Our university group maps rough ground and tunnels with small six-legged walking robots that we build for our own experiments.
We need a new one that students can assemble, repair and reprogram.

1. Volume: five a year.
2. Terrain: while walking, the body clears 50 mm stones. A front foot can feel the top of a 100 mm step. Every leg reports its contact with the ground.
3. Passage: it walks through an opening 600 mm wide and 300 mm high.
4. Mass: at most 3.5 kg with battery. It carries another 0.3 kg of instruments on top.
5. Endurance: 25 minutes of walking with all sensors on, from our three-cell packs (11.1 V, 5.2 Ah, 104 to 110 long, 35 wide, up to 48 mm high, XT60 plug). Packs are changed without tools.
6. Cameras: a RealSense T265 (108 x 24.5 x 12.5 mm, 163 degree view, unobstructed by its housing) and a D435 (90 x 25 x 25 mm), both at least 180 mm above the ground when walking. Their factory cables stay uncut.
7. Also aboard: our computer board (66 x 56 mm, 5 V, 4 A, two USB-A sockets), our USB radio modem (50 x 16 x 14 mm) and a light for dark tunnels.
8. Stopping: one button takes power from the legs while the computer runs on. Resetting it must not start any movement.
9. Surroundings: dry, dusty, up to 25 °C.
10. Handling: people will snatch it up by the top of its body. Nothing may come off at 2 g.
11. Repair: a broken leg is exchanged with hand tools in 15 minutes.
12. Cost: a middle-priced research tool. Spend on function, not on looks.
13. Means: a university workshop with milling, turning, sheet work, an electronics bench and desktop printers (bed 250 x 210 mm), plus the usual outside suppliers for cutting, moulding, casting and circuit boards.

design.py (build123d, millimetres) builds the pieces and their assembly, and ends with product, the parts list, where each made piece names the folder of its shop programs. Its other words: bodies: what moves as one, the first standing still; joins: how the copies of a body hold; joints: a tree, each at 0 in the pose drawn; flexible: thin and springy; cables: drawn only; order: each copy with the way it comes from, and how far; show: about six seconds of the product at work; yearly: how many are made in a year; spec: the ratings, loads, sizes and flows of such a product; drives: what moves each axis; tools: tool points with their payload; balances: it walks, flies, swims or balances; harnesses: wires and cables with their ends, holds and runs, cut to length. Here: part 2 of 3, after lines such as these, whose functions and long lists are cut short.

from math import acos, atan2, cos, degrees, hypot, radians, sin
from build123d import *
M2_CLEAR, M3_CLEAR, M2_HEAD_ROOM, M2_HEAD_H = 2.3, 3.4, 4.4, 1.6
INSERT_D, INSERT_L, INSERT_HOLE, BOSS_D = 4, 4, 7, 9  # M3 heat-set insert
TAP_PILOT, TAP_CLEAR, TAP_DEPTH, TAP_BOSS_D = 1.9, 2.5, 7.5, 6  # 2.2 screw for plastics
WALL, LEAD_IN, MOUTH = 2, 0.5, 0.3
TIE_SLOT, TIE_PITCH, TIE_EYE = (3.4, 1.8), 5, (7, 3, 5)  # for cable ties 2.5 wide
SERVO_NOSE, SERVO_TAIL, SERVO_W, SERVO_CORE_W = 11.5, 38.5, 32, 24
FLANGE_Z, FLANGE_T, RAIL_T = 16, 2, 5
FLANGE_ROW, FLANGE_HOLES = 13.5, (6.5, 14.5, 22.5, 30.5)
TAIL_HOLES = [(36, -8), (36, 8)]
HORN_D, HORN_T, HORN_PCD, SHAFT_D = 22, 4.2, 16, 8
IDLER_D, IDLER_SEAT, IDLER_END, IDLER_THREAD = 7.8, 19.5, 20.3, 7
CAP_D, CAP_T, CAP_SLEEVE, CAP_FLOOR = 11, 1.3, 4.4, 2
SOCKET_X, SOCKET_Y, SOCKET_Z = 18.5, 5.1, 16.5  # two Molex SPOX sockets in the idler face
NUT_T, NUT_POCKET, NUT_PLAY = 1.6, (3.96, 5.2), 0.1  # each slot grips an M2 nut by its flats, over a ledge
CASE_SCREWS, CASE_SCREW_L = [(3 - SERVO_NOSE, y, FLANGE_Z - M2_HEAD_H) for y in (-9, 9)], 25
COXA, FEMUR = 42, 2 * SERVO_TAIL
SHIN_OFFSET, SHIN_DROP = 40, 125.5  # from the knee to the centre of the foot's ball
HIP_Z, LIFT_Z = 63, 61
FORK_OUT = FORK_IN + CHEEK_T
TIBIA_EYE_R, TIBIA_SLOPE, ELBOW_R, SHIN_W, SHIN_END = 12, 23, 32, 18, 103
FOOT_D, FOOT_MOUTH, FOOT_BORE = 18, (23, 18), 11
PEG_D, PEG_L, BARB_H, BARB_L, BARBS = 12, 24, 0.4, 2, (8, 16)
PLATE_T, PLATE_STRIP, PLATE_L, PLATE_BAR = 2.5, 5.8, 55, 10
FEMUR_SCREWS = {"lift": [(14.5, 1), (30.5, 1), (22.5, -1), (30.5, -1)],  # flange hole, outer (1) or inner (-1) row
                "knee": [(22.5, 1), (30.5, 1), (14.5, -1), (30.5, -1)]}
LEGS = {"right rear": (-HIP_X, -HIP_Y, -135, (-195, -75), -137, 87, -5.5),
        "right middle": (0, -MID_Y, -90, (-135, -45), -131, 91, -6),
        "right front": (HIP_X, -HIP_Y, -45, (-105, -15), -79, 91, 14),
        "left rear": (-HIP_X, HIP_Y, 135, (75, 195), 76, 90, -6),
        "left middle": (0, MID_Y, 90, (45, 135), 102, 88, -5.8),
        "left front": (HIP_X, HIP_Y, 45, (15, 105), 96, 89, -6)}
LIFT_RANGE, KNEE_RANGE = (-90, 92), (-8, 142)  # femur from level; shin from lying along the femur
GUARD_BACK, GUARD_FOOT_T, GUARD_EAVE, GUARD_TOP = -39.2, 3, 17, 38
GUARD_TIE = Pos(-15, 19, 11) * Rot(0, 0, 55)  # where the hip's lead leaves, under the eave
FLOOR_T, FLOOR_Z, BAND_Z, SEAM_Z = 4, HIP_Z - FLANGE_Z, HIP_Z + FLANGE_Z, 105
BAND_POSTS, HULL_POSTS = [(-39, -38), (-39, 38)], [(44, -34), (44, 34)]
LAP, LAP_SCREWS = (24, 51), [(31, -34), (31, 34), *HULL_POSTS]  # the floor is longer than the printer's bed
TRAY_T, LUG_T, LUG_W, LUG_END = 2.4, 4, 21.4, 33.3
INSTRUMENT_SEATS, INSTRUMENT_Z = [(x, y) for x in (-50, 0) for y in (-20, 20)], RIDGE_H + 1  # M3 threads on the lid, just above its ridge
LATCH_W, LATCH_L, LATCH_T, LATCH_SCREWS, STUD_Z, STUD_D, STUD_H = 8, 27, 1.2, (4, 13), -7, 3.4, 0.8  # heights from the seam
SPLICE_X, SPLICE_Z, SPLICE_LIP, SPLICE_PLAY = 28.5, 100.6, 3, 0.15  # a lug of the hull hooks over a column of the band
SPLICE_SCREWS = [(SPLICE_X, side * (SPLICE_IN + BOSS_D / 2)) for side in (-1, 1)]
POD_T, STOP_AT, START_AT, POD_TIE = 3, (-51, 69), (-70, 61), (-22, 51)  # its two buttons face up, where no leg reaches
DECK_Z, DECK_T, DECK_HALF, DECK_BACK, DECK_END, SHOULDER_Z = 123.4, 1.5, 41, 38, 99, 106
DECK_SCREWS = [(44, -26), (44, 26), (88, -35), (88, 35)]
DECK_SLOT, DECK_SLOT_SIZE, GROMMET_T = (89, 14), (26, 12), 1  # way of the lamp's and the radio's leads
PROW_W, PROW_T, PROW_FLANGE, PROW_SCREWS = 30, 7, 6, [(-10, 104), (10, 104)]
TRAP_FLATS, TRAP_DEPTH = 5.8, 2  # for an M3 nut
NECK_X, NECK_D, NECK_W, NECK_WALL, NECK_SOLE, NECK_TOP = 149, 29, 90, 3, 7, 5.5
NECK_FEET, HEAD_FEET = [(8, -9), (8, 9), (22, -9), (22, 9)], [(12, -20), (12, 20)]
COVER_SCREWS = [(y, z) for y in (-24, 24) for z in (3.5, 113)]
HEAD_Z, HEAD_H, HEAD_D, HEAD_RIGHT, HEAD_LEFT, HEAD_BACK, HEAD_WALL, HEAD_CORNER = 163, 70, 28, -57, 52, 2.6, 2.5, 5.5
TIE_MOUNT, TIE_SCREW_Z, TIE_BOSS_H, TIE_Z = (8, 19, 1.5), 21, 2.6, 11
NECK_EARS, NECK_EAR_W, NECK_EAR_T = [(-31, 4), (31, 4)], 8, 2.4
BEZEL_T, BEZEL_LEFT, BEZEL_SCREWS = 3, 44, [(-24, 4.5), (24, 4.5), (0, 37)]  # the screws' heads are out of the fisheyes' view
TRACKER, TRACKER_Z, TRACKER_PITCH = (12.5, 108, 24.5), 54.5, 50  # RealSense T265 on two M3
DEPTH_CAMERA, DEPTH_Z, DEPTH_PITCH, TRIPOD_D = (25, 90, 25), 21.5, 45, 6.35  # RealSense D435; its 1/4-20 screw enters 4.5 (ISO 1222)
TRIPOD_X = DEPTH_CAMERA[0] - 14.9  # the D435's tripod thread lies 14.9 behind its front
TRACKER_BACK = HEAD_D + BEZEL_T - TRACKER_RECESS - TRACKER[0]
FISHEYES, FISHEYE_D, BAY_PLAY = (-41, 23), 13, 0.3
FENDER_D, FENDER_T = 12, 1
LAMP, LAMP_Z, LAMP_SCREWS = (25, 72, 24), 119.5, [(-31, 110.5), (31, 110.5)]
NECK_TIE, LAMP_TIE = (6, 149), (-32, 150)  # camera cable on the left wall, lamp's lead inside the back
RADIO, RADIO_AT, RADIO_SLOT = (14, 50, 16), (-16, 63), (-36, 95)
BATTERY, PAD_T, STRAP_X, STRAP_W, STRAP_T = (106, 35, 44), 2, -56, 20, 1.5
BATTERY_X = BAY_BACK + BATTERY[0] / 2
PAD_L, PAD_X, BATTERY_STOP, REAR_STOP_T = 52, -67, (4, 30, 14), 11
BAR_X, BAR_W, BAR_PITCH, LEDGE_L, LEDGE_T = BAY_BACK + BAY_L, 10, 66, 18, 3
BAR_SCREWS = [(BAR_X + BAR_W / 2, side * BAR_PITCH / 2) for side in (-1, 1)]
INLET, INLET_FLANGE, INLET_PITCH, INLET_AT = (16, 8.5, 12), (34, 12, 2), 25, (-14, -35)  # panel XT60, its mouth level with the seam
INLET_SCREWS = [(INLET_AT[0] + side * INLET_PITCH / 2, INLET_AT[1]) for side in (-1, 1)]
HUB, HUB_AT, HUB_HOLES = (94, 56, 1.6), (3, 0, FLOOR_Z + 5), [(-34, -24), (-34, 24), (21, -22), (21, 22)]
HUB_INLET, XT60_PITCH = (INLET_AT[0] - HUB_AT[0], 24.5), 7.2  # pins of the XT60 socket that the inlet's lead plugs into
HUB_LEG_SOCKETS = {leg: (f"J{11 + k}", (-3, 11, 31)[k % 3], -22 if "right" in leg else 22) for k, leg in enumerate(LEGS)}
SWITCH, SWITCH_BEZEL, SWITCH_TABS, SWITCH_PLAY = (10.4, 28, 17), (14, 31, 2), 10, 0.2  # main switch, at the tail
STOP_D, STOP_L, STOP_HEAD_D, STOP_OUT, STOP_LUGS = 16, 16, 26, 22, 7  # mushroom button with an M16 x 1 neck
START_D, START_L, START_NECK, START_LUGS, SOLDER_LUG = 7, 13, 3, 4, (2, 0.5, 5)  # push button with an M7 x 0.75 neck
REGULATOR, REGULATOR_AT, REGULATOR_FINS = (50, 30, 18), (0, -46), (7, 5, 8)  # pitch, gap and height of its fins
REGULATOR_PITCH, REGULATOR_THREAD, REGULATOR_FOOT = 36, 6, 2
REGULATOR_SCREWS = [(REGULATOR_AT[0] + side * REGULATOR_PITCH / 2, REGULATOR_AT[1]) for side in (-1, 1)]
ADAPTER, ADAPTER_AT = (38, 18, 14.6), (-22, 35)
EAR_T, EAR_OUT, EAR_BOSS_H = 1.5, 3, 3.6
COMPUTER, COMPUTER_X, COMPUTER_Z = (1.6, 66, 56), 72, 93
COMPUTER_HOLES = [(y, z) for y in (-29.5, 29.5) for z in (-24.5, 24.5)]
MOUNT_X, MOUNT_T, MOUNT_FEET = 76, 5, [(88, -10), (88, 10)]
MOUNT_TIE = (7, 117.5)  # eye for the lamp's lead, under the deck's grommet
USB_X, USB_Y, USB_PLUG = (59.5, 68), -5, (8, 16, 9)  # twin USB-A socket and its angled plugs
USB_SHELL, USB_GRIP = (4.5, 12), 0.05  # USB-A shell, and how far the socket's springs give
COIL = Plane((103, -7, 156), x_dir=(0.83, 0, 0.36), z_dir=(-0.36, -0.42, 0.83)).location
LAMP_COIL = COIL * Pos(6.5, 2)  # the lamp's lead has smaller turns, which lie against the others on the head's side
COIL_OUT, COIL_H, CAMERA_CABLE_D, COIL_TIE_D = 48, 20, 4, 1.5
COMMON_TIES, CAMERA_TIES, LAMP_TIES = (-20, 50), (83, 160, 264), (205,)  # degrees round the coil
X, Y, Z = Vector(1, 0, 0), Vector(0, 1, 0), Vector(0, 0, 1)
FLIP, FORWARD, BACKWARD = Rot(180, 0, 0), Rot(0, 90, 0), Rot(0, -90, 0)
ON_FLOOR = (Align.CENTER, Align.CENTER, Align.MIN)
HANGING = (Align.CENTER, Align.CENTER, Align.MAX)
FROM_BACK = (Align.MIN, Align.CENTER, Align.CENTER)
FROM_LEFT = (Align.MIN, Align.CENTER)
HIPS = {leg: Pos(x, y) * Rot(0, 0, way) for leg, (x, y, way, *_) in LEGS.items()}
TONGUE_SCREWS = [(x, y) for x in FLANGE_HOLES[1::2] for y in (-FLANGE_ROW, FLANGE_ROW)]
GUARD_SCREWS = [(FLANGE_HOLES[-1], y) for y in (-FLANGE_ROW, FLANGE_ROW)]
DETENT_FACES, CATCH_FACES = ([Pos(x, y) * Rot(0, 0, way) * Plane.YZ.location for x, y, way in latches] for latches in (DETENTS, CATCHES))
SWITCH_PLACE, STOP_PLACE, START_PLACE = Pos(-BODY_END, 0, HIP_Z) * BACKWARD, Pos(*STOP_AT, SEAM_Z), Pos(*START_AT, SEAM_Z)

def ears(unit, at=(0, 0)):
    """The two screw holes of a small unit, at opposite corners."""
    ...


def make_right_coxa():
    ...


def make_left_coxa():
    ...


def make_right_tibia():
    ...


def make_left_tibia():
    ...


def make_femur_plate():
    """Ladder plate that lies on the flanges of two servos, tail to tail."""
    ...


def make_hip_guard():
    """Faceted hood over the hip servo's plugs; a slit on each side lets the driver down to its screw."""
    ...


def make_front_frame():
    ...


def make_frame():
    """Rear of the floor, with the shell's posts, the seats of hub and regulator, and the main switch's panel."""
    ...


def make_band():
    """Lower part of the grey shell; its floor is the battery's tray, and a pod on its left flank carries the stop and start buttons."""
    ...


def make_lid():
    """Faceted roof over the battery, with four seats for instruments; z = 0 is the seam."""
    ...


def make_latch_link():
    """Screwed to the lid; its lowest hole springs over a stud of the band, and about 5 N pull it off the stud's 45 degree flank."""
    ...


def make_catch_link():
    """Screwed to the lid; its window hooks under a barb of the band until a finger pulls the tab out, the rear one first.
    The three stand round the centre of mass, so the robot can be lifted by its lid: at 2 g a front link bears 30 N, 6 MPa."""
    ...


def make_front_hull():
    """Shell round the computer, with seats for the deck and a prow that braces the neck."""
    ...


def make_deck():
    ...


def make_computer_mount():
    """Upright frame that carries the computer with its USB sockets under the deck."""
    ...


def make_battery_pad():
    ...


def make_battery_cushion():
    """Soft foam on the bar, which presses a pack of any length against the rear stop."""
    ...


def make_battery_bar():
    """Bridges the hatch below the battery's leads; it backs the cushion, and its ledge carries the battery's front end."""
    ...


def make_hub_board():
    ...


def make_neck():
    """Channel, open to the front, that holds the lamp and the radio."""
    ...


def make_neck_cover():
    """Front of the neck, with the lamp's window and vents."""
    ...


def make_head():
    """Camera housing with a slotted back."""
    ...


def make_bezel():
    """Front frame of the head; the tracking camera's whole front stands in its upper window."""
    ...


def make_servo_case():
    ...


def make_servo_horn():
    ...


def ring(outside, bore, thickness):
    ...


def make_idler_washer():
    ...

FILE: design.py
def make_fender_washer():
    return ring(FENDER_D, 3.2, FENDER_T)


def make_pivot_cap():
    with BuildPart() as part:
        Cylinder(IDLER_D / 2, CAP_SLEEVE, align=ON_FLOOR)
        with Locations((0, 0, CAP_SLEEVE)):
            Cylinder(CAP_D / 2, CAP_T, align=ON_FLOOR)
        rims = part.edges().filter_by(GeomType.CIRCLE).sort_by(Axis.Z)
        chamfer([rims[0], rims[-1]], 0.3)
        Hole(1.6)
        with Locations((0, 0, CAP_FLOOR)):
            Cylinder(2.85, CAP_SLEEVE, align=ON_FLOOR, mode=Mode.SUBTRACT)
    return part.part


def make_foot():
    """Rubber cap with a round end, its mouth stretched oval by the shin; z = 0 is the mouth."""
    ball = SHIN_END - SHIN_DROP
    with BuildPart() as part:
        with BuildSketch(Plane.XZ) as half:
            Rectangle(FOOT_D / 2, FOOT_D / 2 - ball, align=(Align.MIN, Align.MAX))
            fillet(half.vertices().sort_by_distance((FOOT_D, 2 * ball))[0], FOOT_D / 2 - 0.2)
        revolve()
        with BuildSketch():
            SlotOverall(FOOT_MOUTH[0], FOOT_MOUTH[1] + 1)
        extrude(amount=-3)
        with BuildSketch(Plane.XY.offset(-3).reverse()):
            SlotOverall(FOOT_MOUTH[0] - 1.5, FOOT_MOUTH[1] + 0.3)
        extrude(amount=-ball - 3, taper=6)
        Hole(FOOT_BORE / 2, PEG_L)
    return part.part


def make_grommet():
    """Oval, for the deck's slot; z = 0 is the deck's underside."""
    length, width = DECK_SLOT_SIZE
    with BuildPart() as part:
        for bottom, high, more in ((-GROMMET_T, GROMMET_T, 2 * GROMMET_T), (0, DECK_T, 0), (DECK_T, GROMMET_T, 2 * GROMMET_T)):
            with BuildSketch(Plane.XY.offset(bottom)):
                SlotOverall(length + more, width + more, rotation=90)
                SlotOverall(length - 2 * GROMMET_T, width - 2 * GROMMET_T, rotation=90, mode=Mode.SUBTRACT)
            extrude(amount=high)
    return part.part


def make_battery():
    with BuildPart() as part:
        Box(*BATTERY, align=ON_FLOOR)
        fillet(part.edges().filter_by(Axis.X), 2)
    return part.part


def make_battery_strap():
    """Round the battery, its pad and the tray; z = 0 is the tray's underside."""
    high = TRAY_T + PAD_T + BATTERY[2]
    with BuildPart() as part:
        with BuildSketch(Plane.YZ), Locations((0, high / 2)):
            RectangleRounded(BATTERY[1] + 2 * STRAP_T, high + 2 * STRAP_T, STRAP_T)
            Rectangle(BATTERY[1], high, mode=Mode.SUBTRACT)
        extrude(amount=STRAP_W / 2, both=True)
    return part.part


def make_regulator():
    """Potted in a finned aluminium case, with two M3 threads below. At full load its 2.7 W leave 86 cm2 and warm it by 26 K
    (39 K if the fins count for nothing), so in a room at 25 C its seat stays under PETG's 70 C."""
    pitch, gap, height = REGULATOR_FINS
    with BuildPart() as part:
        with BuildSketch():
            RectangleRounded(*REGULATOR[:2], 1)
        extrude(amount=REGULATOR[2])
        with Locations((0, 0, REGULATOR[2])), GridLocations(pitch, 0, REGULATOR[0] // pitch, 1):
            Box(gap, REGULATOR[1], height, align=HANGING, mode=Mode.SUBTRACT)
        with GridLocations(REGULATOR_PITCH, 0, 2, 1):
            Hole(1.5, REGULATOR_THREAD)
    return part.part


def make_bus_adapter():
    with BuildPart() as part:
        Box(*ADAPTER, align=ON_FLOOR)
        chamfer(part.edges().group_by(Axis.Z)[-1], 1)
        with Locations(*ears(ADAPTER)):
            Box(2 * EAR_OUT, 2 * EAR_OUT, EAR_T, align=ON_FLOOR)
            Hole(TAP_CLEAR / 2)
        with Locations((ADAPTER[0] / 2, 0, 9)):  # micro USB
            Box(13, 7.6, 2.6, mode=Mode.SUBTRACT)
        with Locations((8, -2, ADAPTER[2])):  # JST EH 3
            Box(4.2, 10, 10, mode=Mode.SUBTRACT)
    return part.part


def make_battery_inlet():
    """Male XT60 with a flange; its lead ends in a female XT60, which is plugged into the hub through the hatch; z = 0 is its mouth."""
    with BuildPart() as part:
        with BuildSketch():
            RectangleRounded(*INLET_FLANGE[:2], 3)
            with GridLocations(INLET_PITCH, 0, 2, 1):
                Circle(1.6, mode=Mode.SUBTRACT)
        extrude(amount=-INLET_FLANGE[2])
        Box(*INLET, align=HANGING)
        Box(INLET[0] - 1.6, INLET[1] - 1.6, 8, align=HANGING, mode=Mode.SUBTRACT)
        with Locations((0, 0, -1)), GridLocations(XT60_PITCH, 0, 2, 1):
            Cylinder(1.75, INLET[2] + 3, align=HANGING)
    return part.part


def make_computer():
    """Board in the y-z plane, with its cooler and sockets toward -x."""
    with BuildPart() as part:
        with BuildSketch(Plane.YZ):
            RectangleRounded(COMPUTER[1], COMPUTER[2], 3)
            with Locations(*COMPUTER_HOLES):
                Circle(TAP_CLEAR / 2, mode=Mode.SUBTRACT)
        extrude(amount=COMPUTER[0])
        with Locations((-14, 0, -7)):  # finned cooler
            Box(14, 38, 36, align=FROM_BACK)
            with GridLocations(0, 4, 1, 9):
                Box(10, 2.5, 36, align=FROM_BACK, mode=Mode.SUBTRACT)
        with BuildSketch(Plane.YZ.offset(-14)), Locations((0, -7)):  # its fan, which draws from the body's open sides
            RectangleRounded(30, 30, 3)
            Circle(14, mode=Mode.SUBTRACT)
            Circle(7.5)
            with PolarLocations(11, 4, 45):
                Rectangle(8, 2)
        extrude(amount=-7)
        with Locations((sum(USB_X) / 2 - COMPUTER_X, USB_Y, DECK_Z - COMPUTER_Z)):  # twin USB-A
            Box(16.5, 14.5, 17, align=HANGING)
            with GridLocations(USB_X[1] - USB_X[0], 0, 2, 1):
                Box(USB_SHELL[0] - USB_GRIP, USB_SHELL[1] - USB_GRIP, 10, align=HANGING, mode=Mode.SUBTRACT)
        with Locations((-8, -25, -10)):  # XT30 supply
            Box(8, 9, 12, align=FROM_BACK)
        with Locations((-6, 26, 8), (COMPUTER[0], 18, -10), (-6, -26, 8)):  # two USB headers, JST PH 4, and the GPIO header, JST PH 3
            Box(6, 12, 6, align=FROM_BACK)
    return part.part


def make_usb_plug():
    """Angled USB-A plug; its cable leaves toward +y."""
    with BuildPart() as part:
        Box(*USB_PLUG, align=ON_FLOOR)
        chamfer(part.edges().group_by(Axis.Z)[-1], 1.2)
        Box(*USB_SHELL, 9.5, align=HANGING)
    return part.part


def make_rocker_switch():
    """Snap-in rocker with two 6.3 tabs; z = 0 is the panel's face."""
    half, face = SWITCH[1] / 2, SWITCH_BEZEL[2]
    with BuildPart() as part:
        Box(*SWITCH_BEZEL, align=ON_FLOOR)
        Box(*SWITCH, align=HANGING)
        with GridLocations(0, SWITCH_TABS, 1, 2):
            Box(6.3, 0.8, SWITCH[2] + 8, align=HANGING)
        with BuildSketch(Plane.YZ):
            Polygon((-12, face), (12, face), (12, face + 4), (0, face + 1), (-12, face + 1), align=None)
            Polygon((-half - 0.5, -WALL), (-half, -7), (half, -7), (half + 0.5, -WALL), align=None)  # its two catches
        extrude(amount=4.5, both=True)
    return part.part


def make_stop_button():
    """Latching mushroom button with two solder lugs; z = 0 is the panel's face."""
    with BuildPart() as part:
        with Locations((0, 0, STOP_OUT)):
            Cylinder(STOP_HEAD_D / 2, 10, align=HANGING)
        fillet(part.edges().sort_by(Axis.Z)[-1], 5)
        Cylinder(7, STOP_OUT - 10, align=ON_FLOOR)
        Cylinder(STOP_D / 2 + 2, 6, align=ON_FLOOR)
        Cylinder(STOP_D / 2, STOP_L / 2, align=HANGING)
        Cylinder(STOP_D / 2 - 1, STOP_L, align=HANGING)
        with Locations((0, 0, -STOP_L)), GridLocations(STOP_LUGS, 0, 2, 1):
            Box(*SOLDER_LUG, align=HANGING)
    return part.part


def make_stop_nut():
    return nut(STOP_D, 19, 3)


def make_start_button():
    """Push button with two solder lugs, put in from behind; z = 0 is the panel's face."""
    with BuildPart() as part:
        Cylinder(2.5, 8, align=ON_FLOOR)
        fillet(part.edges().sort_by(Axis.Z)[-1], 1)
        with Locations((0, 0, START_NECK)):
            Cylinder(START_D / 2, START_NECK + POD_T, align=HANGING)
        with Locations((0, 0, -START_L)):
            Cylinder(4.75, START_L - POD_T, align=ON_FLOOR)
            with GridLocations(START_LUGS, 0, 2, 1):
                Box(*SOLDER_LUG, align=HANGING)
    return part.part


def make_start_nut():
    return nut(START_D, 10, 2)


def make_tie_mount():
    """One screw holds it; the tie passes through the window at its far end."""
    width, length, thickness = TIE_MOUNT
    with BuildPart() as part:
        with BuildSketch():
            with Locations((width / 2 - length, 0)):
                RectangleRounded(length, width, 3, align=FROM_LEFT)
            Circle(1.6, mode=Mode.SUBTRACT)
            with Locations((TIE_Z - TIE_SCREW_Z, 0)):
                Rectangle(3, 4, mode=Mode.SUBTRACT)
        extrude(amount=thickness)
    return part.part


def camera(size, lenses, pitch, corner):
    """A camera bar that looks along +x, its back at x = 0 with two M3 threads; lenses: y and diameter."""
    with BuildPart() as part:
        Box(*size, align=FROM_BACK)
        fillet(part.edges().filter_by(Axis.X), corner)
        for y, d in lenses:
            with Locations(Plane.YZ.offset(size[0])), Locations((y, 0)):
                CounterSinkHole(d / 2 - 1, d / 2, 1.5, 90)
        with Locations(Plane.YZ), GridLocations(pitch, 0, 2, 1):
            Hole(1.5, 4.5)
    return part.part


def make_tracking_camera():
    with BuildPart() as part:
        add(camera(TRACKER, [(y, FISHEYE_D) for y in FISHEYES], TRACKER_PITCH, 5))
        with Locations(Plane.YZ.offset(TRACKER[0])), Locations(*[(y, 0) for y in FISHEYES]):  # the lenses' crowns reach the front
            Sphere(FISHEYE_D / 2 - 1, arc_size1=0, align=HANGING)
    return part.part


def make_depth_camera():
    with BuildPart() as part:
        add(camera(DEPTH_CAMERA, [(-32.5, 9), (-11, 11), (17.5, 9), (32.5, 8)], DEPTH_PITCH, 9))
        with Locations((TRIPOD_X, 0, -DEPTH_CAMERA[2] / 2)):
            Hole(TRIPOD_D / 2, 7)
    return part.part


def make_lamp():
    with BuildPart() as part:
        Box(*LAMP, align=FROM_BACK)
        fillet(part.edges().filter_by(Axis.X), 2)
        with Locations(Plane.YZ.offset(LAMP[0])), GridLocations(22, 0, 3, 1):
            CounterSinkHole(3, 10, 8, 90)
        with Locations(Plane.YZ), Locations(*[(y, z - LAMP_Z) for y, z in LAMP_SCREWS]):
            Hole(1.5, 6.5)
    return part.part


def make_radio():
    with BuildPart() as part:
        Box(*RADIO, align=FROM_BACK)
        fillet(part.edges().filter_by(Axis.X), 2)
        with Locations((RADIO[0] / 2, RADIO[1] / 2 - 9)):  # stub aerial
            Cylinder(3.5, 34, align=ON_FLOOR)
        fillet(part.edges().sort_by(Axis.Z)[-1], 2)
    return part.part


# ---------------------------------------------------------------- Standard parts

def pan_screw(d, length, head_d, head_h):
    with BuildPart() as part:
        Cylinder(head_d / 2, head_h, align=ON_FLOOR)
        fillet(part.edges().sort_by(Axis.Z)[-1], 0.55 * head_h)
        Cylinder(d / 2, length, align=HANGING)
        with BuildSketch(Plane.XY.offset(head_h)):
            Rectangle(d, d / 4)
            Rectangle(d / 4, d)
        extrude(amount=-head_h / 2, mode=Mode.SUBTRACT)
    return part.part


def cap_screw(length, d=3, head_d=5.5, key=2.5):
    with BuildPart() as part:
        Cylinder(head_d / 2, d, align=ON_FLOOR)
        chamfer(part.edges().sort_by(Axis.Z)[-1], d / 10)
        Cylinder(d / 2, length, align=HANGING)
        with BuildSketch(Plane.XY.offset(d)):
            RegularPolygon(key / 2, 6, major_radius=False)
        extrude(amount=-0.55 * d, mode=Mode.SUBTRACT)
    return part.part


def nut(d, flats, thickness):
    with BuildPart() as part:
        with BuildSketch():
            RegularPolygon(flats / 2, 6, major_radius=False)
            Circle(d / 2, mode=Mode.SUBTRACT)
        extrude(amount=thickness)
    return part.part


def make_insert():
    with BuildPart() as part:
        Cylinder(INSERT_D / 2, INSERT_L, align=HANGING)
        Hole(1.5)
    return part.part


# ---------------------------------------------------------------- Where each copy sits, and the order of assembly

places, bodies, joins, joints, drives, order, servos = {}, {"body": []}, [], [], [], [], {}


def spot(place, *at):
    return list((place * Pos(*at)).position)


def way(place, direction):
    return list((place * Pos(direction)).position - place.position)


def copies(piece, spots, body="body"):
    """Sets copies of a piece on a body, and gives their names."""
    first = len(places.setdefault(piece, [])) + 1
    places[piece] += spots
    names = [f"{piece}-{first + k}" for k in range(len(spots))]
    bodies.setdefault(body, []).extend(names)
    return names


def put(names, side, travel=30):
    return {"put": names, "from": list(side), "travel": travel}


def fit(piece, spots, body="body", travel=25):
    """A step that brings copies in along their own z."""
    return put(copies(piece, spots, body), way(spots[0], Z), travel)


def fit_joined(piece, spots, other, how, body="body", travel=25):
    step = fit(piece, spots, body, travel)
    joins.extend([name, other, how] for name in step["put"])
    return step


def group(name, steps):
    order.append({"group": name, "steps": steps})
    return ["@" + name]


def servo(joint, place, horn_place, case_body, horn_body, horn_nuts, idler_nuts):
    """One servo with its nuts in their pockets and the washer on its idler."""
    unit = copies("Servo case", [place], case_body) + copies("Servo horn", [horn_place], horn_body)
    case_screws = copies("Servo screw", [place * Pos(at) for at in CASE_SCREWS], case_body)
    servos[joint] = (unit[0], place)
    drives.append({"joint": joint, "by": unit, "rated": 0.28, "peak": 1.39, "speed": 327, "brake": False})  # at 11.1 V; rated: a fifth of stall
    seat = FLANGE_Z - FLANGE_T - NUT_T
    pockets = {}
    for holes, face in ((horn_nuts, Pos(0, 0, seat)), (idler_nuts, Pos(0, 0, -seat) * FLIP)):
        for x, y in holes:
            mouth = 0 if (x, y) in TAIL_HOLES else 90 if y > 0 else -90
            pockets.setdefault(mouth, []).append(place * Pos(x, y) * Rot(0, 0, mouth) * face)
    return group(joint + " servo", [{"put": unit + case_screws},
                                    *[put(copies("M2 nut", nuts, case_body), way(nuts[0], X), 10) for nuts in pockets.values()],
                                    fit("Idler washer", [place * FLIP * Pos(0, 0, IDLER_SEAT)], case_body)])


def fork_screws(horn_place, case_body, horn_body):
    """Four screws into the horn, and the cap with its screw through the other cheek."""
    idler = horn_place * FLIP * Pos(0, 0, IDLER_END)
    return [fit("M2 screw", [horn_place * Rot(0, 0, 90 * k) * Pos(HORN_PCD / 2, 0, FORK_OUT) for k in range(4)], horn_body),
            fit("Pivot cap", [idler], case_body), fit("Pivot screw", [idler * Pos(0, 0, CAP_FLOOR)], case_body)]


def build_leg(leg):
    """A whole leg with its hip servo, built on the bench. The femur's horns face forward on both sides."""
    x, y, _, swing, heading, lift, shin = LEGS[leg]
    hand, side = (1, "Right") if y < 0 else (-1, "Left")
    on_coxa, on_femur, on_tibia = (f"{leg} {link}" for link in ("coxa", "femur", "tibia"))
    plane = Pos(x, y) * Rot(0, 0, heading)
    femur = plane * Pos(COXA, 0, LIFT_Z) * Rot(0, -lift, 0)
    shank = femur * Pos(FEMUR, 0) * Rot(0, lift - shin, 0)
    across, horn_down = Rot(-90 * hand, 0, 0), Pos(0, 0, HIP_Z) * Rot(0, 180, 0)
    swing_horn, lift_horn, knee_horn = plane * horn_down, plane * Pos(COXA, 0, LIFT_Z) * across, shank * Rot(0, TIBIA_SLOPE, 0) * across
    lift_case, knee_case = femur * across, femur * Pos(FEMUR, 0) * across * Rot(0, 0, 180)
    lift_holes = [(s, hand * row * FLANGE_ROW) for s, row in FEMUR_SCREWS["lift"]]
    knee_holes = [(s, -hand * row * FLANGE_ROW) for s, row in FEMUR_SCREWS["knee"]]

    swing_servo = servo(f"{leg} swing", HIPS[leg] * horn_down, swing_horn, "body", on_coxa, TONGUE_SCREWS, GUARD_SCREWS + TAIL_HOLES)
    lift_servo = servo(f"{leg} lift", lift_case, lift_horn, on_femur, on_coxa, lift_holes, lift_holes)
    knee_servo = servo(f"{leg} knee", knee_case, knee_horn, on_femur, on_tibia, knee_holes, knee_holes)
    bone = copies(f"{side} tibia", [shank], on_tibia)
    shod = group(f"{leg} shin", [{"put": bone}, put(foot := copies("Foot", [shank * Pos(SHIN_OFFSET, 0, -SHIN_END)], on_tibia), way(shank, -Z), 40)])
    joins.append([*foot, *bone, "press"])

    steps = [{"put": lift_servo}, put(knee_servo, way(femur, X))]
    holes = [lift_case * Pos(*at) for at in lift_holes] + [knee_case * Pos(*at) for at in knee_holes]
    for face in (Pos(0, 0, FLANGE_Z), FLIP * Pos(0, 0, FLANGE_Z)):
        steps += [fit("Femur plate", [lift_case * Pos(SERVO_TAIL, 0) * face], on_femur),
                  fit("M2 screw", [hole * face * Pos(0, 0, PLATE_T) for hole in holes], on_femur)]
    steps += [put(shod, way(plane, X), 60), *fork_screws(knee_horn, on_femur, on_tibia),
              put(copies(f"{side} coxa", [plane * Pos(0, 0, HIP_Z)], on_coxa), way(plane, -X), 50), *fork_screws(lift_horn, on_femur, on_coxa),
              put(swing_servo, way(plane, -X), 50), *fork_screws(swing_horn, "body", on_coxa)]

    for name, on, moves, place, axis, limits, now in (("swing", "body", on_coxa, swing_horn, Z, swing, heading),
                                                       ("lift", on_coxa, on_femur, femur, -Y, LIFT_RANGE, lift),
                                                       ("knee", on_femur, on_tibia, shank, -Y, KNEE_RANGE, shin - lift + 90)):
        joints.append({"name": f"{leg} {name}", "type": "hinge", "on": on, "moves": moves, "at": list(place.position),
                       "axis": way(plane, axis), "range": [limit - now for limit in limits]})
    return group(f"{leg} leg", steps)


def at_height(spots, z, turn=Pos()):
    return [Pos(x, y, z) * turn for x, y in spots]


def on_hips(hips, holes, z, turn=Pos()):
    return [hip * Pos(-x, y, z) * turn for hip in hips for x, y in holes]


def build_frame():
    """Frame, hub, regulator, main switch, legs and computer."""
    hub_holes = [(HUB_AT[0] + x, y) for x, y in HUB_HOLES]
    underside = FLOOR_Z - FLOOR_T
    order.extend([
        {"put": copies("Frame", [Pos(0, 0, FLOOR_Z)])},
        fit_joined("Insert", at_height(BAND_POSTS + HULL_POSTS, BAND_Z) + at_height(hub_holes, HUB_AT[2]), "Frame-1", "press"),
        fit_joined("Insert", at_height(LAP_SCREWS, FLOOR_Z - FLOOR_T / 2, FLIP), "Frame-1", "press"),
        put(copies("Front frame", [Pos(0, 0, FLOOR_Z)]), -Z), fit("Frame screw", at_height(LAP_SCREWS, underside, FLIP)),
        fit("Hub board", [Pos(HUB_AT)], travel=60), fit("Short screw", at_height(hub_holes, HUB_AT[2] + HUB[2])),
        fit("Regulator", [REGULATOR_PLACE], travel=60), fit("Hull screw", at_height(REGULATOR_SCREWS, underside, FLIP)),
        fit_joined("Rocker switch", [SWITCH_PLACE], "Frame-1", "snap")])
    for leg, hip in HIPS.items():
        order.append({"put": build_leg(leg), "from": way(hip, X), "travel": 60})
        order.append(fit("M2 screw", on_hips([hip], TONGUE_SCREWS, underside + M2_HEAD_H, FLIP)))
    computer = group("computer", [
        {"put": copies("Computer mount", [Pos(MOUNT_X, 0, FLOOR_Z)])},
        fit_joined("Insert", at_height(MOUNT_FEET, FLOOR_Z, FLIP), "Computer mount-1", "press"),
        put(copies("Computer", [COMPUTER_PLACE]), -X), fit("Unit screw", [COMPUTER_PLACE * Pos(0, y, z) * BACKWARD for y, z in COMPUTER_HOLES])])
    order.extend([put(computer, Z, 100), fit("Frame screw", at_height(MOUNT_FEET, underside, FLIP))])


def build_shell():
    """Band with its buttons, front hull, battery inlet, bus adapter, hip guards and deck. All their screws go in from above."""
    band = group("band", [{"put": copies("Band", [Pos(0, 0, BAND_Z)])},
                          fit_joined("Insert", at_height(INLET_SCREWS, SEAM_Z - INLET_FLANGE[2]) + at_height(SPLICE_SCREWS, SPLICE_Z), "Band-1", "press"),
                          put(copies("Start button", [START_PLACE]), -Z, 40), fit("Start nut", [START_PLACE]),
                          fit("Stop button", [STOP_PLACE]), fit("Stop nut", [STOP_PLACE * Pos(0, 0, -POD_T) * FLIP], travel=30)])
    bar = group("bar", [{"put": copies("Battery bar", [Pos(BAR_X, 0, BOSS_TOP)])},
                        fit_joined("Battery cushion", [Pos(BAR_X, 0, BOSS_TOP + BATTERY_STOP[2] / 2 - 2 * LEAD_IN) * BACKWARD], "Battery bar-1", "glue")])
    hull = group("hull", [{"put": copies("Front hull", [Pos(0, 0, BAND_Z)])},
                          fit_joined("Insert", at_height(DECK_SCREWS, DECK_Z), "Front hull-1", "press")])
    deck = group("deck", [{"put": copies("Deck", [Pos(0, 0, DECK_Z)])}, fit_joined("Grommet", [Pos(*DECK_SLOT, DECK_Z)], "Deck-1", "snap")])
    order.extend([
        put(band, Z, 100), fit("Frame screw", at_height(BAND_POSTS, BAND_Z + TRAY_T)), put(hull, Z, 100),
        fit("Hull screw", at_height(SPLICE_SCREWS, SPLICE_Z + LUG_T)), fit("Hull screw", at_height(HULL_POSTS, BAND_Z + 2 * TRAY_T)),
        fit("Battery inlet", [INLET_PLACE]), fit("Short screw", at_height(INLET_SCREWS, SEAM_Z)),
        put(bar, Z, 50), fit("Unit screw", at_height(BAR_SCREWS, BOSS_TOP + TRAY_T)),
        fit("Bus adapter", [ADAPTER_PLACE], travel=60), fit("Unit screw", [ADAPTER_PLACE * Pos(x, y, EAR_T) for x, y in ears(ADAPTER)]),
        fit("M2 screw", on_hips(HIPS.values(), TAIL_HOLES, BAND_Z + LUG_T)),
        fit("Hip guard", [hip * Pos(0, 0, BAND_Z) for hip in HIPS.values()], travel=80),
        fit("M2 screw", on_hips(HIPS.values(), GUARD_SCREWS, BAND_Z + GUARD_FOOT_T), travel=50),
        put(deck, Z), fit("Short screw", at_height(DECK_SCREWS, DECK_Z + DECK_T)),
        fit_joined("USB plug", [Pos(x, USB_Y, DECK_Z) for x in USB_X], "Computer-1", "press")])  # held by the socket's springs

def build_head():
    """Cameras in the head, the head on the neck, the neck on the frame's nose and against the prow."""
    camera_screws = [HEAD_PLACE * Pos(0, side * TRACKER_PITCH / 2, TRACKER_Z) * BACKWARD for side in (-1, 1)]
    head_feet, neck_feet = ([(NECK_X + x, y) for x, y in feet] for feet in (HEAD_FEET, NECK_FEET))
    ear_seats = [HEAD_PLACE * Pos(NECK_EAR_T, y, z) * BACKWARD for y, z in NECK_EARS]
    tie_seat = HEAD_PLACE * Pos(-TIE_BOSS_H, 0, TIE_SCREW_Z) * BACKWARD
    head = group("head", [
        {"put": copies("Head", [HEAD_PLACE])}, fit_joined("Insert", at_height(head_feet, HEAD_Z, FLIP), "Head-1", "press"),
        fit_joined("Insert", [*ear_seats, tie_seat], "Head-1", "press"),
        fit("Tie mount", [tie_seat]), fit("Short screw", [tie_seat * Pos(0, 0, TIE_MOUNT[2])]),
        put(copies("Tracking camera", [TRACKER_PLACE]), X), fit("Fender washer", camera_screws),
        fit("Camera screw", [place * Pos(0, 0, FENDER_T) for place in camera_screws]), put(copies("Depth camera", [DEPTH_PLACE]), X, 40),
        put(copies("Bezel", [HEAD_PLACE * Pos(HEAD_D, 0)]), X),
        fit("Bezel screw", [HEAD_PLACE * Pos(HEAD_D + BEZEL_T, y, z) * FORWARD for y, z in BEZEL_SCREWS]),
        put(copies("Neck", [Pos(NECK_X, 0, FLOOR_Z)]), -Z), fit_joined("Insert", at_height(neck_feet, FLOOR_Z, FLIP), "Neck-1", "press"),
        fit("Hull screw", at_height(head_feet, HEAD_Z - NECK_TOP, FLIP)),
        fit("Frame screw", [seat * Pos(0, 0, NECK_EAR_T) for seat in ear_seats]),
        fit("Tripod screw", [HEAD_PLACE * Pos(HEAD_BACK + TRIPOD_X, 0, -NECK_TOP) * FLIP]),
        put(copies("Lamp", [LAMP_PLACE]), X, 40), fit("Frame screw", [Pos(NECK_X, y, z) * BACKWARD for y, z in LAMP_SCREWS]),
        put(copies("Radio", [RADIO_PLACE]), X, 40)])
    joins.append(["Radio-1", "Neck-1", "glue"])  # double-sided foam tape
    order.extend([
        put(head, X, 60), fit("Frame screw", at_height(neck_feet, FLOOR_Z - FLOOR_T, FLIP)),
        fit("Hull screw", [Pos(NECK_X + NECK_WALL, y, z) * FORWARD for y, z in PROW_SCREWS], travel=45),
        fit("M3 nut", [Pos(NECK_X - PROW_FLANGE + TRAP_DEPTH, y, z) * BACKWARD for y, z in PROW_SCREWS], travel=10),
        put(copies("Neck cover", [Pos(NECK_X + NECK_D, 0, FLOOR_Z)]), X),
        fit("Unit screw", [Pos(NECK_X + NECK_D + WALL, y, FLOOR_Z + z) * FORWARD for y, z in COVER_SCREWS])])


def build_battery():
    """Pad, battery, strap and lid."""
    links = [(piece, Pos(0, 0, SEAM_Z) * face) for piece, faces in (("Latch link", DETENT_FACES), ("Catch link", CATCH_FACES)) for face in faces]
    order.extend([
        fit_joined("Battery pad", [Pos(PAD_X, 0, BAND_Z + TRAY_T)], "Band-1", "glue"), fit("Battery", [BATTERY_PLACE], travel=80),
        {"put": copies("Battery strap", [Pos(STRAP_X, 0, BAND_Z)]), "in_place": "threaded"}])
    joins.append(["Battery strap-1", "Battery-1", "tie"])  # closed by its hooks and loops
    steps = [{"put": copies("Lid", [Pos(0, 0, SEAM_Z)])},
             fit_joined("Insert", at_height(INSTRUMENT_SEATS, SEAM_Z + INSTRUMENT_Z), "Lid-1", "press")]
    for piece, link in links:
        steps += [fit_joined(piece, [link], "Band-1", "snap"), fit("Latch screw", [link * Pos(0, z, LATCH_T) for z in LATCH_SCREWS]),
                  fit("M2 nut", [link * Pos(0, z, -WALL) * FLIP for z in LATCH_SCREWS], travel=6)]
    order.append(put(group("lid", steps), Z, 70))


HEAD_PLACE, COMPUTER_PLACE = Pos(NECK_X, 0, HEAD_Z), Pos(COMPUTER_X, 0, COMPUTER_Z)
TRACKER_PLACE, DEPTH_PLACE = HEAD_PLACE * Pos(TRACKER_BACK, 0, TRACKER_Z), HEAD_PLACE * Pos(HEAD_BACK, 0, DEPTH_Z)
LAMP_PLACE, RADIO_PLACE = Pos(NECK_X + NECK_WALL, 0, LAMP_Z), Pos(NECK_X + NECK_WALL, *RADIO_AT)
BOSS_TOP = BAND_Z + TRAY_T + EAR_BOSS_H
REGULATOR_PLACE, ADAPTER_PLACE = Pos(*REGULATOR_AT, FLOOR_Z + REGULATOR_FOOT), Pos(*ADAPTER_AT, BOSS_TOP)
BATTERY_PLACE, INLET_PLACE = Pos(BATTERY_X, 0, BAND_Z + TRAY_T + PAD_T), Pos(*INLET_AT, SEAM_Z) * Rot(0, 0, 180)
build_frame()
build_shell()
build_head()
build_battery()

# ---------------------------------------------------------------- Wiring
# ON:    battery 11.1 V, through the XT60 inlet, the hub's XT60 and 25 A fuse, and the 30 A main switch: 8 A walking, 12.2 A at most without
#        end, and 28 A for the seconds that all servos could stall, which the fuse carries for minutes.
#        A suppressor diode holds its ringing at switch-on under 18 V.
#        Nothing lies ahead of the main switch. The pack's balance lead serves only the charger and is left out
# SERVO: ON through the hub's 30 A relay, 9 A, 25 A at the peak. The start button pulls the relay in, and it then holds itself from SERVO.
#        The stop button opens its coil, so a reset starts nothing. The computer reads the rail on SENSE, and drops the relay by RUN
#        on a stop by radio. Each leg has one chain of three-wire leads (ground, supply, data): hub, swing, lift, knee. It takes 0.8 A
#        walking, and 4.2 A jammed until the servos' overload shutdown acts; failing that, its 2 A slow fuse opens within two minutes.
#        The fuse breaks 300 A, and a short draws 120 A at most.
#        Driver and encoder are inside each servo; the bus adapter drives the data wire.
# +12V:  ON through the low-voltage cut-off, 3.2 A. The buzzer sounds at 10.6 V; from 9.9 V until the pack is back at 11.1 V it is cut,
#        and with the computer's RUN the relay drops too.
# AUX:   +12V through a 5 A fuse, to the regulator: 2.9 A at the cut-off voltage.
# LAMP:  +12V through a 0.5 A fuse, to the lamp, 0.25 A, and to the start button.
# +5V:   10 A regulator, 5.2 A: the computer (4 A), and on its USB the cameras (0.7 and 0.3 A), the radio and the bus adapter (0.1 A each).

def hub(ref, **more):
    return {"board": "Hub board-1", "ref": ref, **more}


def end(copy, by, place, at, out, row, **more):
    return {"on": copy, "by": by, "at": spot(place, *at), "out": way(place, out), "row": way(place, row), **more}


def servo_socket(joint, side):
    case, place = servos[joint]
    return end(case, "SPOX 3", place, (SOCKET_X, side * SOCKET_Y, -SOCKET_Z), -Z, Y, keyed="both sockets are wired alike")


def tie(copy, at, along, **more):
    return {"tie": copy, "at": list(at), "along": list(along), **more}


def lead(name, after, a, b, length, points, wires=(), cable=None, **run):
    """A harness with two ends; wires: net, pin at a, pin at b, wire, amps. A tie among the points has the free length that follows it as "then"."""
    via, holds = [], {}
    for point in points:
        if isinstance(point, dict):
            holds[hold := f"tie {len(holds) + 1}"] = point
            via += [hold, point.pop("then", 0)]
        else:
            via.append(list(point))
    return {"name": name, "after": after, "ends": {"a": a, "b": b}, "holds": holds, "runs": [{"via": ["a", length, *via, "b"], **run}],
            "wires": [[net, f"a.{p}", f"b.{q}", wire, amps] for net, p, q, wire, amps in wires],
            "cables": [{**cable, "from": "a", "to": "b"}] if cable else []}


def pair(net, size, amps, plus=1):
    return [(net, plus, plus, f"{size} red silicone", amps), ("GND", 3 - plus, 3 - plus, f"{size} black silicone", amps)]


def leg_leads(number, leg):
    """Hub to hip inside the body; a loop that hangs behind the coxa; a short loop from servo to servo."""
    hand, hip, (ref, x, y) = 1 if "right" in leg else -1, HIPS[leg], HUB_LEG_SOCKETS[leg]
    plane, femur = Pos(*LEGS[leg][:2]) * Rot(0, 0, LEGS[leg][4]), servos[f"{leg} lift"][1]
    half_way = Pos(*LEGS[leg][:2]) * Rot(0, 0, (LEGS[leg][2] + LEGS[leg][4]) / 2)
    length, inside = {"rear": (150, [(-70, 25, 73), (-45, 23, 74), (-10, 22, 73)]), "middle": (95, [(5, 46, 74), (13, 30, 75)]),
                      "front": (130, [(84, 24, 65), (72, 20, 59), (58, 19, 64), (42, 21, 72)])}[leg.split()[1]]
    feed = [spot(hip, *at) for at in ((-23, 4 * hand, 90), (-32, 0, 91), (-43, 0, 88), (-49, 0, 79))] + [(x, -hand * y, z) for x, y, z in inside]
    slack = 136 if "rear" in leg else 122
    hip_loop = [spot(half_way, 2, -40 * hand, 74), spot(plane, 18, -45 * hand, 62), spot(plane, 36, -42 * hand, 70)]
    knee_loop = [spot(femur, 23, 2 * hand, -34), spot(femur, SERVO_TAIL, -5 * hand, -42), spot(femur, 54, -7 * hand, -34)]

    def bus(amps):
        return [(net, k, k, "AWG22 black flex", load) for k, (net, load) in enumerate((("GND", amps), (f"VLEG{number}", amps), ("DATA", 0.01)), 1)]

    # The loop that moves is tied to an eye of the guard, under the eave; its other plug lies along the lift's axis
    guard = f"Hip guard-{number}"
    (x, y, z), (ahead, aside, _) = GUARD_TIE.position, way(GUARD_TIE, X)
    held = tie(guard, spot(hip, x, -hand * y, BAND_Z + z), way(hip, (ahead, -hand * aside, 0)), after=guard, then=slack)
    return [lead(f"{leg} feed", "@computer", servo_socket(f"{leg} swing", hand), hub(ref, keyed="any leg may take any socket"), length, feed, bus(1.5)),
            lead(f"{leg} hip lead", "@computer", servo_socket(f"{leg} swing", -hand), servo_socket(f"{leg} lift", -hand), 20, [held, *hip_loop], bus(1.2)),
            lead(f"{leg} knee lead", "@computer", servo_socket(f"{leg} lift", hand), servo_socket(f"{leg} knee", hand), 70, knee_loop, bus(0.5))]


def coil(first_r, last_r, rise, turns, centre=COIL):
    """Spare cable, wound clockwise from the far side in turns that widen as they rise."""
    steps = round(12 * turns)
    return [spot(centre * Rot(0, 0, 120 - 30 * k), first_r + (last_r - first_r) * k / steps, 0, rise * (k / steps - 0.5)) for k in range(steps + 1)]


def smooth(*points, ways=None):
    """A cable's way, as close points on a fair curve between the first and the last of the given ones."""
    curve = Edge.make_spline([Vector(*point) for point in points], ways, scale=False)
    steps = round(curve.length / 7)
    return [curve @ (k / steps) for k in range(1, steps)]


def on_mount(points):
    """Ties the nearest turn of a coiled cable to the mount on the head's back."""
    mount = Vector(NECK_X, 0, HEAD_Z + TIE_Z)
    k = min(range(len(points)), key=lambda i: (points[i] - mount).length)
    along = (points[k + 1] - points[k - 1]).normalized()
    return [*points[:k - 1], tie("Tie mount-1", points[k] + along * along.dot(mount - points[k]), along), *points[k + 2:]]


def deck_plug(k):
    return end("Computer-1", "USB-A", places["USB plug"][k], (0, USB_PLUG[1] / 2, 5.5), Y, X, drawn=f"USB plug-{k + 1}", keyed="either socket serves")


# The lamp's lead is tied under the deck, with all its turns to the cameras' coil, and inside the neck. The coil is tied to the head,
# and the tracking camera's cable to the neck's left wall, from where it rises in the head's bevel
DECK_HOLD = tie("Computer mount-1", (MOUNT_X + MOUNT_T + TIE_EYE[2] + 2, *MOUNT_TIE), Z)
LAMP_HOLD = tie("Neck-1", (NECK_X + NECK_WALL + TIE_EYE[2] + 2, *LAMP_TIE), -Z, after="@head")
CAMERA_HOLD = tie("Neck-1", (NECK_X + NECK_TIE[0], NECK_W / 2 + 2.3, NECK_TIE[1]), X)
TRACKER_WAY = smooth(deck_plug(0)["at"], (65, 21, 137), *coil(37, 44.5, 11, 2.9), (76, 32, 164), (96, 47, 162), (122, 50, 152), CAMERA_HOLD["at"],
                     ways=[Y, X])
DEPTH_WAY = smooth(deck_plug(1)["at"], (72, 18, 136), *coil(31.5, 39, 11, 2.9), (88, 33, 175), (110, 50, 181), (132, 57, 183), ways=[Y, X])
LAMP_WAY = smooth(DECK_HOLD["at"], (90, 6, 145), *coil(21, 26.5, 8, 2.2, LAMP_COIL), (133, -18, 172), (136, -35, 166), (141, -47, 161),
                  (150, -46, 166), (158, -42, 167), (162, -35, 162), LAMP_HOLD["at"], ways=[Z, -Z])

harnesses = [
    *[one for number, leg in enumerate(LEGS, 1) for one in leg_leads(number, leg)],
    lead("Switch leads", "Rocker switch-1", hub("J2"), end("Rocker switch-1", "spade 6.3", SWITCH_PLACE, (0, 0, -SWITCH[2] - 1), -Z, -Y, pitch=SWITCH_TABS),
         32, [(-64, 1, 64)], [("FUSED", 1, 1, "AWG14 red silicone", 12.2), ("ON", 2, 2, "AWG14 red silicone", 12.2)]),
    # The buttons are soldered and their leads tied on the bench; the plug goes in through the hatch once the band is on.
    {"name": "Button leads", "after": "Stop nut-1",
     "ends": {"hub": hub("J6", after="@band"), "stop": end("Stop button-1", "solder", STOP_PLACE, (0, 0, -STOP_L - SOLDER_LUG[2]), -Z, X, pitch=STOP_LUGS),
              "start": end("Start button-1", "solder", START_PLACE, (0, 0, -START_L - SOLDER_LUG[2]), -Z, X, pitch=START_LUGS)},
     "holds": {"tie": tie("Band-1", (*POD_TIE, BAND_Z - 2.3), X)},
     "runs": [["stop", 42, [-46, 64, 75], [-34, 53, 76], "tie"], ["start", 60, [-64, 58, 76], [-45, 52, 75], "tie"],
              ["tie", 95, [-6, 44, 67], [10, 39, 61], [22, 34, 66], [24, 23, 75], "hub"]],
     "wires": [["COIL", "hub.1", "stop.1", "AWG22 black", 0.1], ["HOLD", "hub.2", "stop.2", "AWG22 black", 0.1],
               ["HOLD", "hub.3", "start.1", "AWG22 blue", 0.1], ["LAMP", "hub.4", "start.2", "AWG22 blue", 0.1]]},
    lead("Run lead", "@computer", hub("J7"), end("Computer-1", "JST PH 3", COMPUTER_PLACE, (-6, -26, 8), -X, Y), 58, [(46, -23, 82), (52, -25, 98)],
         [(net, k, k, f"AWG26 {colour}", 0.01) for k, (net, colour) in enumerate((("GND", "black"), ("RUN", "green"), ("SENSE", "grey")), 1)]),
    # On XT60 and XT30 plugs pin 1 is minus and pin 2 is plus.
    lead("Battery lead", "Battery strap-1", end("Battery-1", "lead", BATTERY_PLACE, (BATTERY[0] / 2, -8, 36), X, Y, pitch=7),
         end("Battery inlet-1", "XT60", INLET_PLACE, (0, 0, 0), Z, X),
         95, [(25, -17, 124), (18, -32, 131), (-2, -35, 136)], pair("VBAT", "AWG14", 12.2, plus=2)),
    lead("Inlet lead", "Battery inlet-1", end("Battery inlet-1", "lead", INLET_PLACE, (0, 0, -INLET[2] - 4), -Z, X, pitch=XT60_PITCH), hub("J1"),
         48, [(INLET_AT[0], -26, 68)], pair("VBAT", "AWG14", 12.2, plus=2)),
    lead("Regulator inlet", "Rocker switch-1", end("Regulator-1", "lead", REGULATOR_PLACE, (REGULATOR[0] / 2, 11, 8), X, Y, pitch=2.5), hub("J3"),
         56, [(34, -31, 65), (32, -21, 76), (29, -12, 79)], pair("AUX", "AWG20", 2.9)),
    lead("Computer supply", "@computer", end("Regulator-1", "lead", REGULATOR_PLACE, (REGULATOR[0] / 2, 3, 5), X, Y, pitch=3),
         end("Computer-1", "XT30", COMPUTER_PLACE, (-4, -29.5, -10), -Y, Z),
         80, [(44, -43, 53), (58, -43, 51), (70, -43, 58), (71, -45, 70)], pair("+5V", "AWG16", 5.2, plus=2)),
    lead("Bus lead", "Bus adapter-1", end("Bus adapter-1", "JST EH 3", ADAPTER_PLACE, (8, -2, ADAPTER[2]), Z, Y), hub("J5"),
         105, [(-6, 31, 111), (14, 25, 108), (31, 19, 97), (41, 11, 76)], [("GND", 1, 1, "AWG24 black", 0.05), ("DATA", 3, 3, "AWG24 yellow", 0.01)]),
    lead("Adapter cable", "Bus adapter-1", end("Bus adapter-1", "micro USB", ADAPTER_PLACE, (ADAPTER[0] / 2, 0, 9), X, Y),
         end("Computer-1", "JST PH 4", COMPUTER_PLACE, (-6, 26, 8), -X, Y), 50, [(36, 31, 96)], cable={"kind": "black USB cable", "d": 3, "amps": 0.1}),
    lead("Tracking camera cable", "@head", deck_plug(0),
         end("Tracking camera-1", "micro USB", TRACKER_PLACE, (5, TRACKER[1] / 2, 0), Y, X, exit=list(-Z)),
         0, [*on_mount(TRACKER_WAY), CAMERA_HOLD,
             *smooth(CAMERA_HOLD["at"], (169, 47.5, 154), (175, 48.5, 168), (173, 57, 188), (171.5, 66, 212), ways=[X, Z])],
         cable={"kind": "black USB cable", "d": CAMERA_CABLE_D, "amps": 0.3}, dressed=True),
    lead("Depth camera cable", "@head", deck_plug(1),
         end("Depth camera-1", "USB-C", DEPTH_PLACE, (10, DEPTH_CAMERA[1] / 2, 0), Y, Z, exit=list(-X)),
         0, DEPTH_WAY, cable={"kind": "black USB cable", "d": CAMERA_CABLE_D, "amps": 0.7}, dressed=True),
    lead("Lamp lead", "@computer", hub("J4"), end("Lamp-1", "JST XH 2", LAMP_PLACE, (7, LAMP_TIE[0], LAMP[2] / 2), Z, X),
         0, [(39, -9, 71), (48, -13, 70), (57, -8, 61), (72, 0, 59), (87, 5, 72), (88, 7, 105), DECK_HOLD, *LAMP_WAY, LAMP_HOLD],
         pair("LAMP", "AWG22", 0.25), cover="bonded", dressed=True),
    lead("Radio lead", "@hull", end("Computer-1", "JST PH 4", COMPUTER_PLACE, (COMPUTER[0] + 3, 18, -7), Z, Y),
         end("Radio-1", "JST PH 4", RADIO_PLACE, (RADIO[0] / 2, -19, RADIO[2] / 2), Z, Y),
         0, smooth((77, 18, 93), (81, 18, 107), (89, 19, 125), (106, 31, 143), (121, 43, 162), (124, 38, 184), (118, 15, 190), (114, -10, 178),
                   (116, -34, 165), (124, -53, 147), (138, -53, 126), (144, -42, 108), (150.5, -36, 96), (157, -35, 86)),
         cable={"kind": "white USB cable", "d": 5, "amps": 0.1}, dressed=True),
]


def coil_tie(turn, *cables):
    across, turns = Plane(COIL * Rot(0, 0, turn) * Rot(90, 0, 0)), []
    for cable in cables:
        points = [across.to_local_coords(point) for point in cable]
        turns += [a + (b - a) * (a.Z / (a.Z - b.Z)) for a, b in zip(points, points[1:])
                  if a.Z * b.Z < 0 and 0 < a.X < COIL_OUT and abs(a.Y) < COIL_H / 2]
    sides = [X.rotate(Axis.Z, 15 * k) for k in range(24)]
    loop = Wire.make_polygon([max(turns, key=side.dot) + side * (CAMERA_CABLE_D + COIL_TIE_D) / 2 for side in sides])
    return {"d": COIL_TIE_D, "finish": "black plastic", "through": [["body", list(across.from_local_coords(loop @ (k / 18)))] for k in range(19)]}


coil_ties = [*[coil_tie(turn, TRACKER_WAY, DEPTH_WAY, LAMP_WAY) for turn in COMMON_TIES],
             *[coil_tie(turn, TRACKER_WAY, DEPTH_WAY) for turn in CAMERA_TIES], *[coil_tie(turn, LAMP_WAY) for turn in LAMP_TIES]]

# ---------------------------------------------------------------- Show
# It walks taller than it rests, its feet under the middle of the femurs, and lifts two legs at a time, straight up.
HALF_STRIDE, STEP_HEIGHT, WALK_RISE = 20, 20, 22
STANCE_REACH, FEEL_REACH = 72, 205  # from the hip's axis to the foot
WALK_HEADINGS = {"rear": 100, "middle": 80, "front": 80}
PAIRS = [("right front", "left rear"), ("right middle", "left middle"), ("left front", "right rear")]


def foot_pose(leg, heading, reach, up):
    """Joint values that set a foot so far from its hip and so far above the floor, with the body at its walking height."""
    *_, heading_now, lift_now, shin_now = LEGS[leg]
    out, rise = reach - COXA, FOOT_D / 2 + up - LIFT_Z - WALK_RISE
    span, shank = hypot(out, rise), hypot(SHIN_OFFSET, SHIN_DROP)
    lift = atan2(rise, out) + acos((FEMUR ** 2 + span ** 2 - shank ** 2) / (2 * FEMUR * span))
    knee = acos((FEMUR ** 2 + shank ** 2 - span ** 2) / (2 * FEMUR * shank)) - atan2(SHIN_OFFSET, SHIN_DROP)
    return {f"{leg} swing": heading - heading_now, f"{leg} lift": degrees(lift) - lift_now,
            f"{leg} knee": degrees(knee) - (shin_now - lift_now + 90)}


def risen(leg):
    """The foot on the floor at its resting place."""
    *_, heading, lift, shin = LEGS[leg]
    return foot_pose(leg, heading, COXA + FEMUR * cos(radians(lift)) + SHIN_OFFSET * cos(radians(shin)) + SHIN_DROP * sin(radians(shin)), 0)


def leg_pose(leg, ahead, up=0, reach=STANCE_REACH):
    """The foot so far ahead of its walking place."""
    heading = radians(WALK_HEADINGS[leg.split()[1]]) * (1 if "left" in leg else -1)
    x, y = reach * cos(heading) + ahead, reach * sin(heading)
    return foot_pose(leg, degrees(atan2(y, x)), hypot(x, y), up)


def move(seconds, *poses):
    return {"move": {joint: value for pose in poses for joint, value in pose.items()}, "seconds": seconds}


def step(k):
    """A third of the gait's cycle: one pair goes up, forward and down, while four feet run back on parallel straights."""
    swinging, behind, ahead = PAIRS[k:] + PAIRS[:k]
    return [move(0.25, *[leg_pose(leg, carried * HALF_STRIDE, up) for leg in swinging], *[leg_pose(leg, -gone * HALF_STRIDE) for leg in behind],
                 *[leg_pose(leg, (1 - gone) * HALF_STRIDE) for leg in ahead])
            for gone, carried, up in ((1 / 3, -4 / 3, STEP_HEIGHT), (2 / 3, 4 / 3, STEP_HEIGHT), (1, 1, 0))]


show = [move(0.6, *map(risen, LEGS)),
        *[move(0.25, *[leg_pose(leg, (k - 1) * HALF_STRIDE, up) for leg in legs]) for k, legs in enumerate(PAIRS) for up in (STEP_HEIGHT, 0)],
        *2 * (step(0) + step(1) + step(2)),
        move(0.25, leg_pose("right front", -HALF_STRIDE, STEP_HEIGHT)), move(0.7, leg_pose("right front", 3 * HALF_STRIDE, 130, FEEL_REACH)),
        move(0.5, leg_pose("right front", 3 * HALF_STRIDE, 2 * STEP_HEIGHT, FEEL_REACH)),
        move(0.6, leg_pose("right front", HALF_STRIDE, STEP_HEIGHT)), move(0.25, leg_pose("right front", HALF_STRIDE))]

if __name__ == "__main__":
    def placed(piece, shape):
        return [place * shape for place in places[piece]]

    assembly = Compound(children=[
        *placed("Frame", make_frame()),  # Frame
        *placed("Front frame", make_front_frame()),  # Front frame
        *placed("Band", make_band()),  # Band
        *placed("Lid", make_lid()),  # Lid
        *placed("Latch link", make_latch_link()),  # Latch link
        *placed("Catch link", make_catch_link()),  # Catch link
        *placed("Front hull", make_front_hull()),  # Front hull
        *placed("Deck", make_deck()),  # Deck
        *placed("Hip guard", make_hip_guard()),  # Hip guard
        *placed("Right coxa", make_right_coxa()),  # Right coxa
        *placed("Left coxa", make_left_coxa()),  # Left coxa
        *placed("Femur plate", make_femur_plate()),  # Femur plate
        *placed("Right tibia", make_right_tibia()),  # Right tibia
        *placed("Left tibia", make_left_tibia()),  # Left tibia
        *placed("Neck", make_neck()),  # Neck
        *placed("Neck cover", make_neck_cover()),  # Neck cover
        *placed("Head", make_head()),  # Head
        *placed("Bezel", make_bezel()),  # Bezel
        *placed("Computer mount", make_computer_mount()),  # Computer mount
        *placed("Battery pad", make_battery_pad()),  # Battery pad
        *placed("Battery bar", make_battery_bar()),  # Battery bar
        *placed("Battery cushion", make_battery_cushion()),  # Battery cushion
        *placed("Hub board", make_hub_board()),  # Hub board
        *placed("Servo case", make_servo_case()),  # Servo case
        *placed("Servo horn", make_servo_horn()),  # Servo horn
        *placed("Servo screw", pan_screw(2, CASE_SCREW_L, 3.6, M2_HEAD_H)),  # Servo screw
        *placed("Idler washer", make_idler_washer()),  # Idler washer
        *placed("Pivot cap", make_pivot_cap()),  # Pivot cap
        *placed("Foot", make_foot()),  # Foot
        *placed("Grommet", make_grommet()),  # Grommet
        *placed("Battery", make_battery()),  # Battery
        *placed("Battery strap", make_battery_strap()),  # Battery strap
        *placed("Battery inlet", make_battery_inlet()),  # Battery inlet
        *placed("Regulator", make_regulator()),  # Regulator
        *placed("Bus adapter", make_bus_adapter()),  # Bus adapter
        *placed("Computer", make_computer()),  # Computer
        *placed("USB plug", make_usb_plug()),  # USB plug
        *placed("Rocker switch", make_rocker_switch()),  # Rocker switch
        *placed("Stop button", make_stop_button()),  # Stop button
        *placed("Stop nut", make_stop_nut()),  # Stop nut
        *placed("Start button", make_start_button()),  # Start button
        *placed("Start nut", make_start_nut()),  # Start nut
        *placed("Tie mount", make_tie_mount()),  # Tie mount
        *placed("Tracking camera", make_tracking_camera()),  # Tracking camera
        *placed("Depth camera", make_depth_camera()),  # Depth camera
        *placed("Lamp", make_lamp()),  # Lamp
        *placed("Radio", make_radio()),  # Radio
        *placed("M2 screw", pan_screw(2, 8, 4, M2_HEAD_H)),  # M2 screw
        *placed("Latch screw", pan_screw(2, 6, 4, M2_HEAD_H)),  # Latch screw
        *placed("M2 nut", nut(2, 4, NUT_T)),  # M2 nut
        *placed("M3 nut", nut(3, 5.5, 2.4)),  # M3 nut
        *placed("Pivot screw", cap_screw(8)),  # Pivot screw
        *placed("Short screw", cap_screw(6)),  # Short screw
        *placed("Frame screw", cap_screw(8)),  # Frame screw
        *placed("Hull screw", cap_screw(10)),  # Hull screw
        *placed("Camera screw", cap_screw(22)),  # Camera screw
        *placed("Tripod screw", cap_screw(19, TRIPOD_D, 9.5, 4.8)),  # Tripod screw
        *placed("Unit screw", pan_screw(2.2, 6.5, 4.2, 1.8)),  # Unit screw
        *placed("Bezel screw", pan_screw(2.2, 9.5, 4.2, 1.8)),  # Bezel screw
        *placed("Fender washer", make_fender_washer()),  # Fender washer
        *placed("Insert", make_insert()),  # Insert
    ])


def printed(folder, finish="#161616 plastic"):
    return {"folder": folder, "material": "PETG", "finish": finish}


def tapped(d, pitch, start, end):
    return {"male": False, "d": d, "pitch": pitch, "from": list(start), "to": list(end)}


SERVO_NAME, GREY = "Dynamixel AX-12A bus servo, 12 V 1.5 A, 254:1, 1.5 N m", "#97999e plastic"
product = {
    "name": "Six-legged research walker",
    "yearly": 5,
    "pieces": {
        "Frame": printed("frame"), "Front frame": printed("front_frame"), "Band": printed("band", GREY), "Lid": printed("lid", GREY),
        "Latch link": {**printed("latch_link"), "flexible": True}, "Catch link": {**printed("catch_link"), "flexible": True},
        "Battery bar": printed("battery_bar"), "Front hull": printed("front_hull", "#262626 plastic"),
        "Deck": {"folder": "deck", "material": "aluminium 5052-H32", "finish": "aluminium"},
        "Hip guard": printed("hip_guard", "#3c3b3a plastic"), "Right coxa": printed("right_coxa"), "Left coxa": printed("left_coxa"),
        "Femur plate": printed("femur_plate"), "Right tibia": printed("right_tibia"), "Left tibia": printed("left_tibia"),
        "Neck": printed("neck"), "Neck cover": printed("neck_cover"),
        "Head": printed("head"), "Bezel": printed("bezel"), "Computer mount": printed("computer_mount"),
        "Battery pad": {"folder": "battery_pad", "material": "foam", "finish": "black rubber"},
        "Battery cushion": {"folder": "battery_cushion", "material": "foam", "finish": "black rubber"},
        "Hub board": {"folder": "hub_board", "material": "FR4"},
